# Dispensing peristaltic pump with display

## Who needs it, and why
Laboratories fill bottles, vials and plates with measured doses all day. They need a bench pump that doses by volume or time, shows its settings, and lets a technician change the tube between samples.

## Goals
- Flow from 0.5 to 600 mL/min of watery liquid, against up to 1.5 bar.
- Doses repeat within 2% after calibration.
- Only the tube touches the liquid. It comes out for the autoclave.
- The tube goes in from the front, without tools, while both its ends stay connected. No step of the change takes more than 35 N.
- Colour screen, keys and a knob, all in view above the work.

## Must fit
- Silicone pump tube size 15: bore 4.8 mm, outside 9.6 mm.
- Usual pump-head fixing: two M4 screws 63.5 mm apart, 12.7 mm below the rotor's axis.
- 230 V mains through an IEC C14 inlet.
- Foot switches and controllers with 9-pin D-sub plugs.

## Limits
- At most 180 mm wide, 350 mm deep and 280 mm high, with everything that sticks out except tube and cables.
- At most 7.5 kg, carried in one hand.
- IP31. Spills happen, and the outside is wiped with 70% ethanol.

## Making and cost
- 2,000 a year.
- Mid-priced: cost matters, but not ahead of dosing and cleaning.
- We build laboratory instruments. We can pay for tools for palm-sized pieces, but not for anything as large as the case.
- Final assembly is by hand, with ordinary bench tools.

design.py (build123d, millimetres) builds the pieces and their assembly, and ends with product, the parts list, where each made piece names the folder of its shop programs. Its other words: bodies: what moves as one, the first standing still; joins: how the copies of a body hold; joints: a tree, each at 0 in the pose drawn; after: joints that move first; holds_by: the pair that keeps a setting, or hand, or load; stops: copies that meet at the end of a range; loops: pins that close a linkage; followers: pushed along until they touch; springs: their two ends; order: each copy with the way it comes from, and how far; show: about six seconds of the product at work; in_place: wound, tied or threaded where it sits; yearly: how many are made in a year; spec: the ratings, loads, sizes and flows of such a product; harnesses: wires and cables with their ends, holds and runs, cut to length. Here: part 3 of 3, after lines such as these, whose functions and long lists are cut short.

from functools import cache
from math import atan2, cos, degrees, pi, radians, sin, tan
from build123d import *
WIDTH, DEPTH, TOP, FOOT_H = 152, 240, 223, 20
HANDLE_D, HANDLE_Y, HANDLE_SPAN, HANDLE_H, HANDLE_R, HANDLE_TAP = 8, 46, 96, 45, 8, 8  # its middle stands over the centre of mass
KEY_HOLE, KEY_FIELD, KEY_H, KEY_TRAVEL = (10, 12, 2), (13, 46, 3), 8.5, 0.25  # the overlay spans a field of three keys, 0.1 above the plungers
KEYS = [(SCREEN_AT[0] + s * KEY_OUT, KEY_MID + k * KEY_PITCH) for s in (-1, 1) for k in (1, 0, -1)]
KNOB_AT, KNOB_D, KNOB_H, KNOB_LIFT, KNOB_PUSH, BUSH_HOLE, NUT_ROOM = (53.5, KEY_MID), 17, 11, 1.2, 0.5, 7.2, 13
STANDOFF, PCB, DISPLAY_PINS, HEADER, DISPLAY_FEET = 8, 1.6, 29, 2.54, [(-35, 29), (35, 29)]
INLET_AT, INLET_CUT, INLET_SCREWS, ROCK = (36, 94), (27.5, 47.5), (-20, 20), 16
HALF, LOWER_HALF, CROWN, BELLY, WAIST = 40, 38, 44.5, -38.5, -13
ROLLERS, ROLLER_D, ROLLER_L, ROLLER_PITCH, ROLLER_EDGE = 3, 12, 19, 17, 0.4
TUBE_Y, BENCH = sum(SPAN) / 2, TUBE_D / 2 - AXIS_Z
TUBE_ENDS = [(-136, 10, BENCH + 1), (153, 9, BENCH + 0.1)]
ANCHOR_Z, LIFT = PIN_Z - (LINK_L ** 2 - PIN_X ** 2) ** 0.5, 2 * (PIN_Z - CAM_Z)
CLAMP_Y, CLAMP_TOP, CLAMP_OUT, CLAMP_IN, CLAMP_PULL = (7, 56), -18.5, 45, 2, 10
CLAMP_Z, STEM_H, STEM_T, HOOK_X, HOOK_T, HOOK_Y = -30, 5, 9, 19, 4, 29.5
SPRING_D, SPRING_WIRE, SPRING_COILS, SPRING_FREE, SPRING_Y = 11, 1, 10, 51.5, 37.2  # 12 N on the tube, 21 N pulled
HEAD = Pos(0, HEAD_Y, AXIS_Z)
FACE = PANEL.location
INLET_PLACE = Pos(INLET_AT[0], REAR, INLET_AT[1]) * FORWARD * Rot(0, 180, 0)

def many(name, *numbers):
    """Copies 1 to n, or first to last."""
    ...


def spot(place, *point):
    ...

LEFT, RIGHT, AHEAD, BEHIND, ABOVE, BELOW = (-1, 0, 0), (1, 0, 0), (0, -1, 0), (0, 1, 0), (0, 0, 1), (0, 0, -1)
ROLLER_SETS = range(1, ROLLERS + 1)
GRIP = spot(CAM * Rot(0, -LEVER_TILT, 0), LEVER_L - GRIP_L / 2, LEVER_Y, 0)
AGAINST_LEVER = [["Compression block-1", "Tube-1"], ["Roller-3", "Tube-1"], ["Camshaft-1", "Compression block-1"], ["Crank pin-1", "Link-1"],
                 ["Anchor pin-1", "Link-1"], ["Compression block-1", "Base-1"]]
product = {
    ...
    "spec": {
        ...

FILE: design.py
        "flows": [{"of": "water", "bar": 1.5, "in": spot(HEAD, TUBE_ENDS[0][0] + 2, TUBE_Y + TUBE_ENDS[0][1], TUBE_ENDS[0][2]),
                   "out": spot(HEAD, TUBE_ENDS[1][0] - 2, TUBE_Y + TUBE_ENDS[1][1], TUBE_ENDS[1][2])}],
        "work": [{"drive": "lever", "by": "hand", "out": "lift", "travel": round(LIFT), "newtons": 100}],
        "loads": [{"on": "Handle-1", "newtons": 70, "way": ABOVE}, {"joint": "lever", "newtons": 22}, {"joint": "rotor", "newton_metres": 1.3}],
        "acts": [
            {"act": "switch on", "joint": "power", "from": 0, "to": ROCK, "grip": "Mains rocker-1", "at": spot(INLET_PLACE, 5, 15, 4.95), "hold": "Cover-1",
             "by": ["Rocker spring-1", ["Rocker plunger-1", "Contact blade-1"]], "curve": [[0, 5], [5.5, 4.7], [8, 0.8], [10.5, -2.3], [15.5, -2.6], [ROCK, 4]], "source": "worked"},
            {"act": "open lever", "joint": "lever", "from": 0, "to": 180, "grip": "Lever-1", "at": GRIP, "hold": "Cover-1", "by": AGAINST_LEVER,
             "curve": [[0, 1.9], [7, 1.2], [25, 0.1], [45, -0.5], [65, -0.6], [95, 0.2], [180, 0]], "source": "worked"},
            {"act": "spring clamp", "joint": "right clamp", "from": 0, "to": CLAMP_PULL, "grip": "Right clamp-1", "at": spot(HEAD, LOWER_HALF + CLAMP_IN, SPRING_Y + 0.5, CLAMP_Z), "hold": "Cover-1",
             "by": ["Clamp spring-1"], "curve": [[0, 13], [CLAMP_PULL, 22]], "source": "worked"},
            {"act": "lay tube over rotor", "mate": "size 15 pump tube", "grip": "Tube-1", "at": spot(HEAD, 46, TUBE_Y + 1.5, -49), "hold": "Cover-1",
             "by": ["the tube's own stiffness"], "curve": [[0, 1], [15, 4], [30, 2]], "source": "worked"},
            {"act": "shut lever", "joint": "lever", "from": 180, "to": 0, "grip": "Lever-1", "at": GRIP, "hold": "Cover-1", "by": AGAINST_LEVER,
             "curve": [[180, 0.1], [95, -0.2], [65, 1.9], [45, 2.4], [25, 2.2], [7, 1], [0, 0.6]], "source": "worked for silicone tube; about 22 N on another make"},
            {"act": "knob detent", "joint": "knob.turn", "from": 0, "to": 36, "grip": "Knob-1", "at": spot(FACE, *KNOB_AT, KNOB_H / 2 + KNOB_LIFT), "hold": "Cover-1",
             "by": [[leaf, "Encoder shaft-1"] for leaf in many("Detent leaf", 2)],
             "curve": [[0, 5], [3, 15], [9, 3], [15, -10], [18, 0], [21, 15], [27, 3], [33, -10], [36, 0]], "source": "worked"},
            {"act": "push knob", "joint": "knob.slide", "from": 0, "to": KNOB_PUSH, "grip": "Knob-1", "at": spot(FACE, *KNOB_AT, KNOB_H + KNOB_LIFT), "hold": "Cover-1",
             "by": ["Encoder dome-1"], "curve": [[0, 0], [0.3, 5], [0.4, 3], [KNOB_PUSH, 6]], "source": "worked"},
            {"act": "key press", "joint": "key 4", "from": 0, "to": KEY_TRAVEL, "grip": "Key plunger-4", "at": spot(FACE, *KEYS[3], KEY_H - STANDOFF), "hold": "Cover-1",
             "by": ["the switch's own dome", "the embossed overlay"], "curve": [[0, 0.6], [0.15, 3.1], [0.2, 2.6], [KEY_TRAVEL, 3.7]], "source": "worked"},  # the finger presses through the overlay
            {"act": "lift", "mate": "bench", "grip": "Handle-1", "at": [0, HANDLE_Y + HANDLE_SPAN / 2, TOP + HANDLE_H], "by": ["its weight"], "curve": [[0, 0], [1, 50], [100, 50]], "source": "worked"},
        ],
    },
    "show": [
        {"move": {"lever": 180}, "seconds": 1.3}, {"move": {"right clamp": CLAMP_PULL, "left clamp": CLAMP_PULL}, "seconds": 0.4},
        {"move": {"right clamp": 0, "left clamp": 0}, "seconds": 0.4}, {"move": {"rotor": 180}, "seconds": 0.6}, {"move": {"lever": 0}, "seconds": 1.2},
        {"move": {"power": ROCK}, "seconds": 0.2}, {"light": True, "seconds": 0.2}, {"move": {"knob.turn": 90}, "seconds": 0.4},
        {"move": {"rotor": 1080, **{f"roller {k}": -900 * (2 * ROLLER_PITCH / ROLLER_D + 1) for k in ROLLER_SETS}}, "seconds": 2.2, "steady": True},
    ],
}
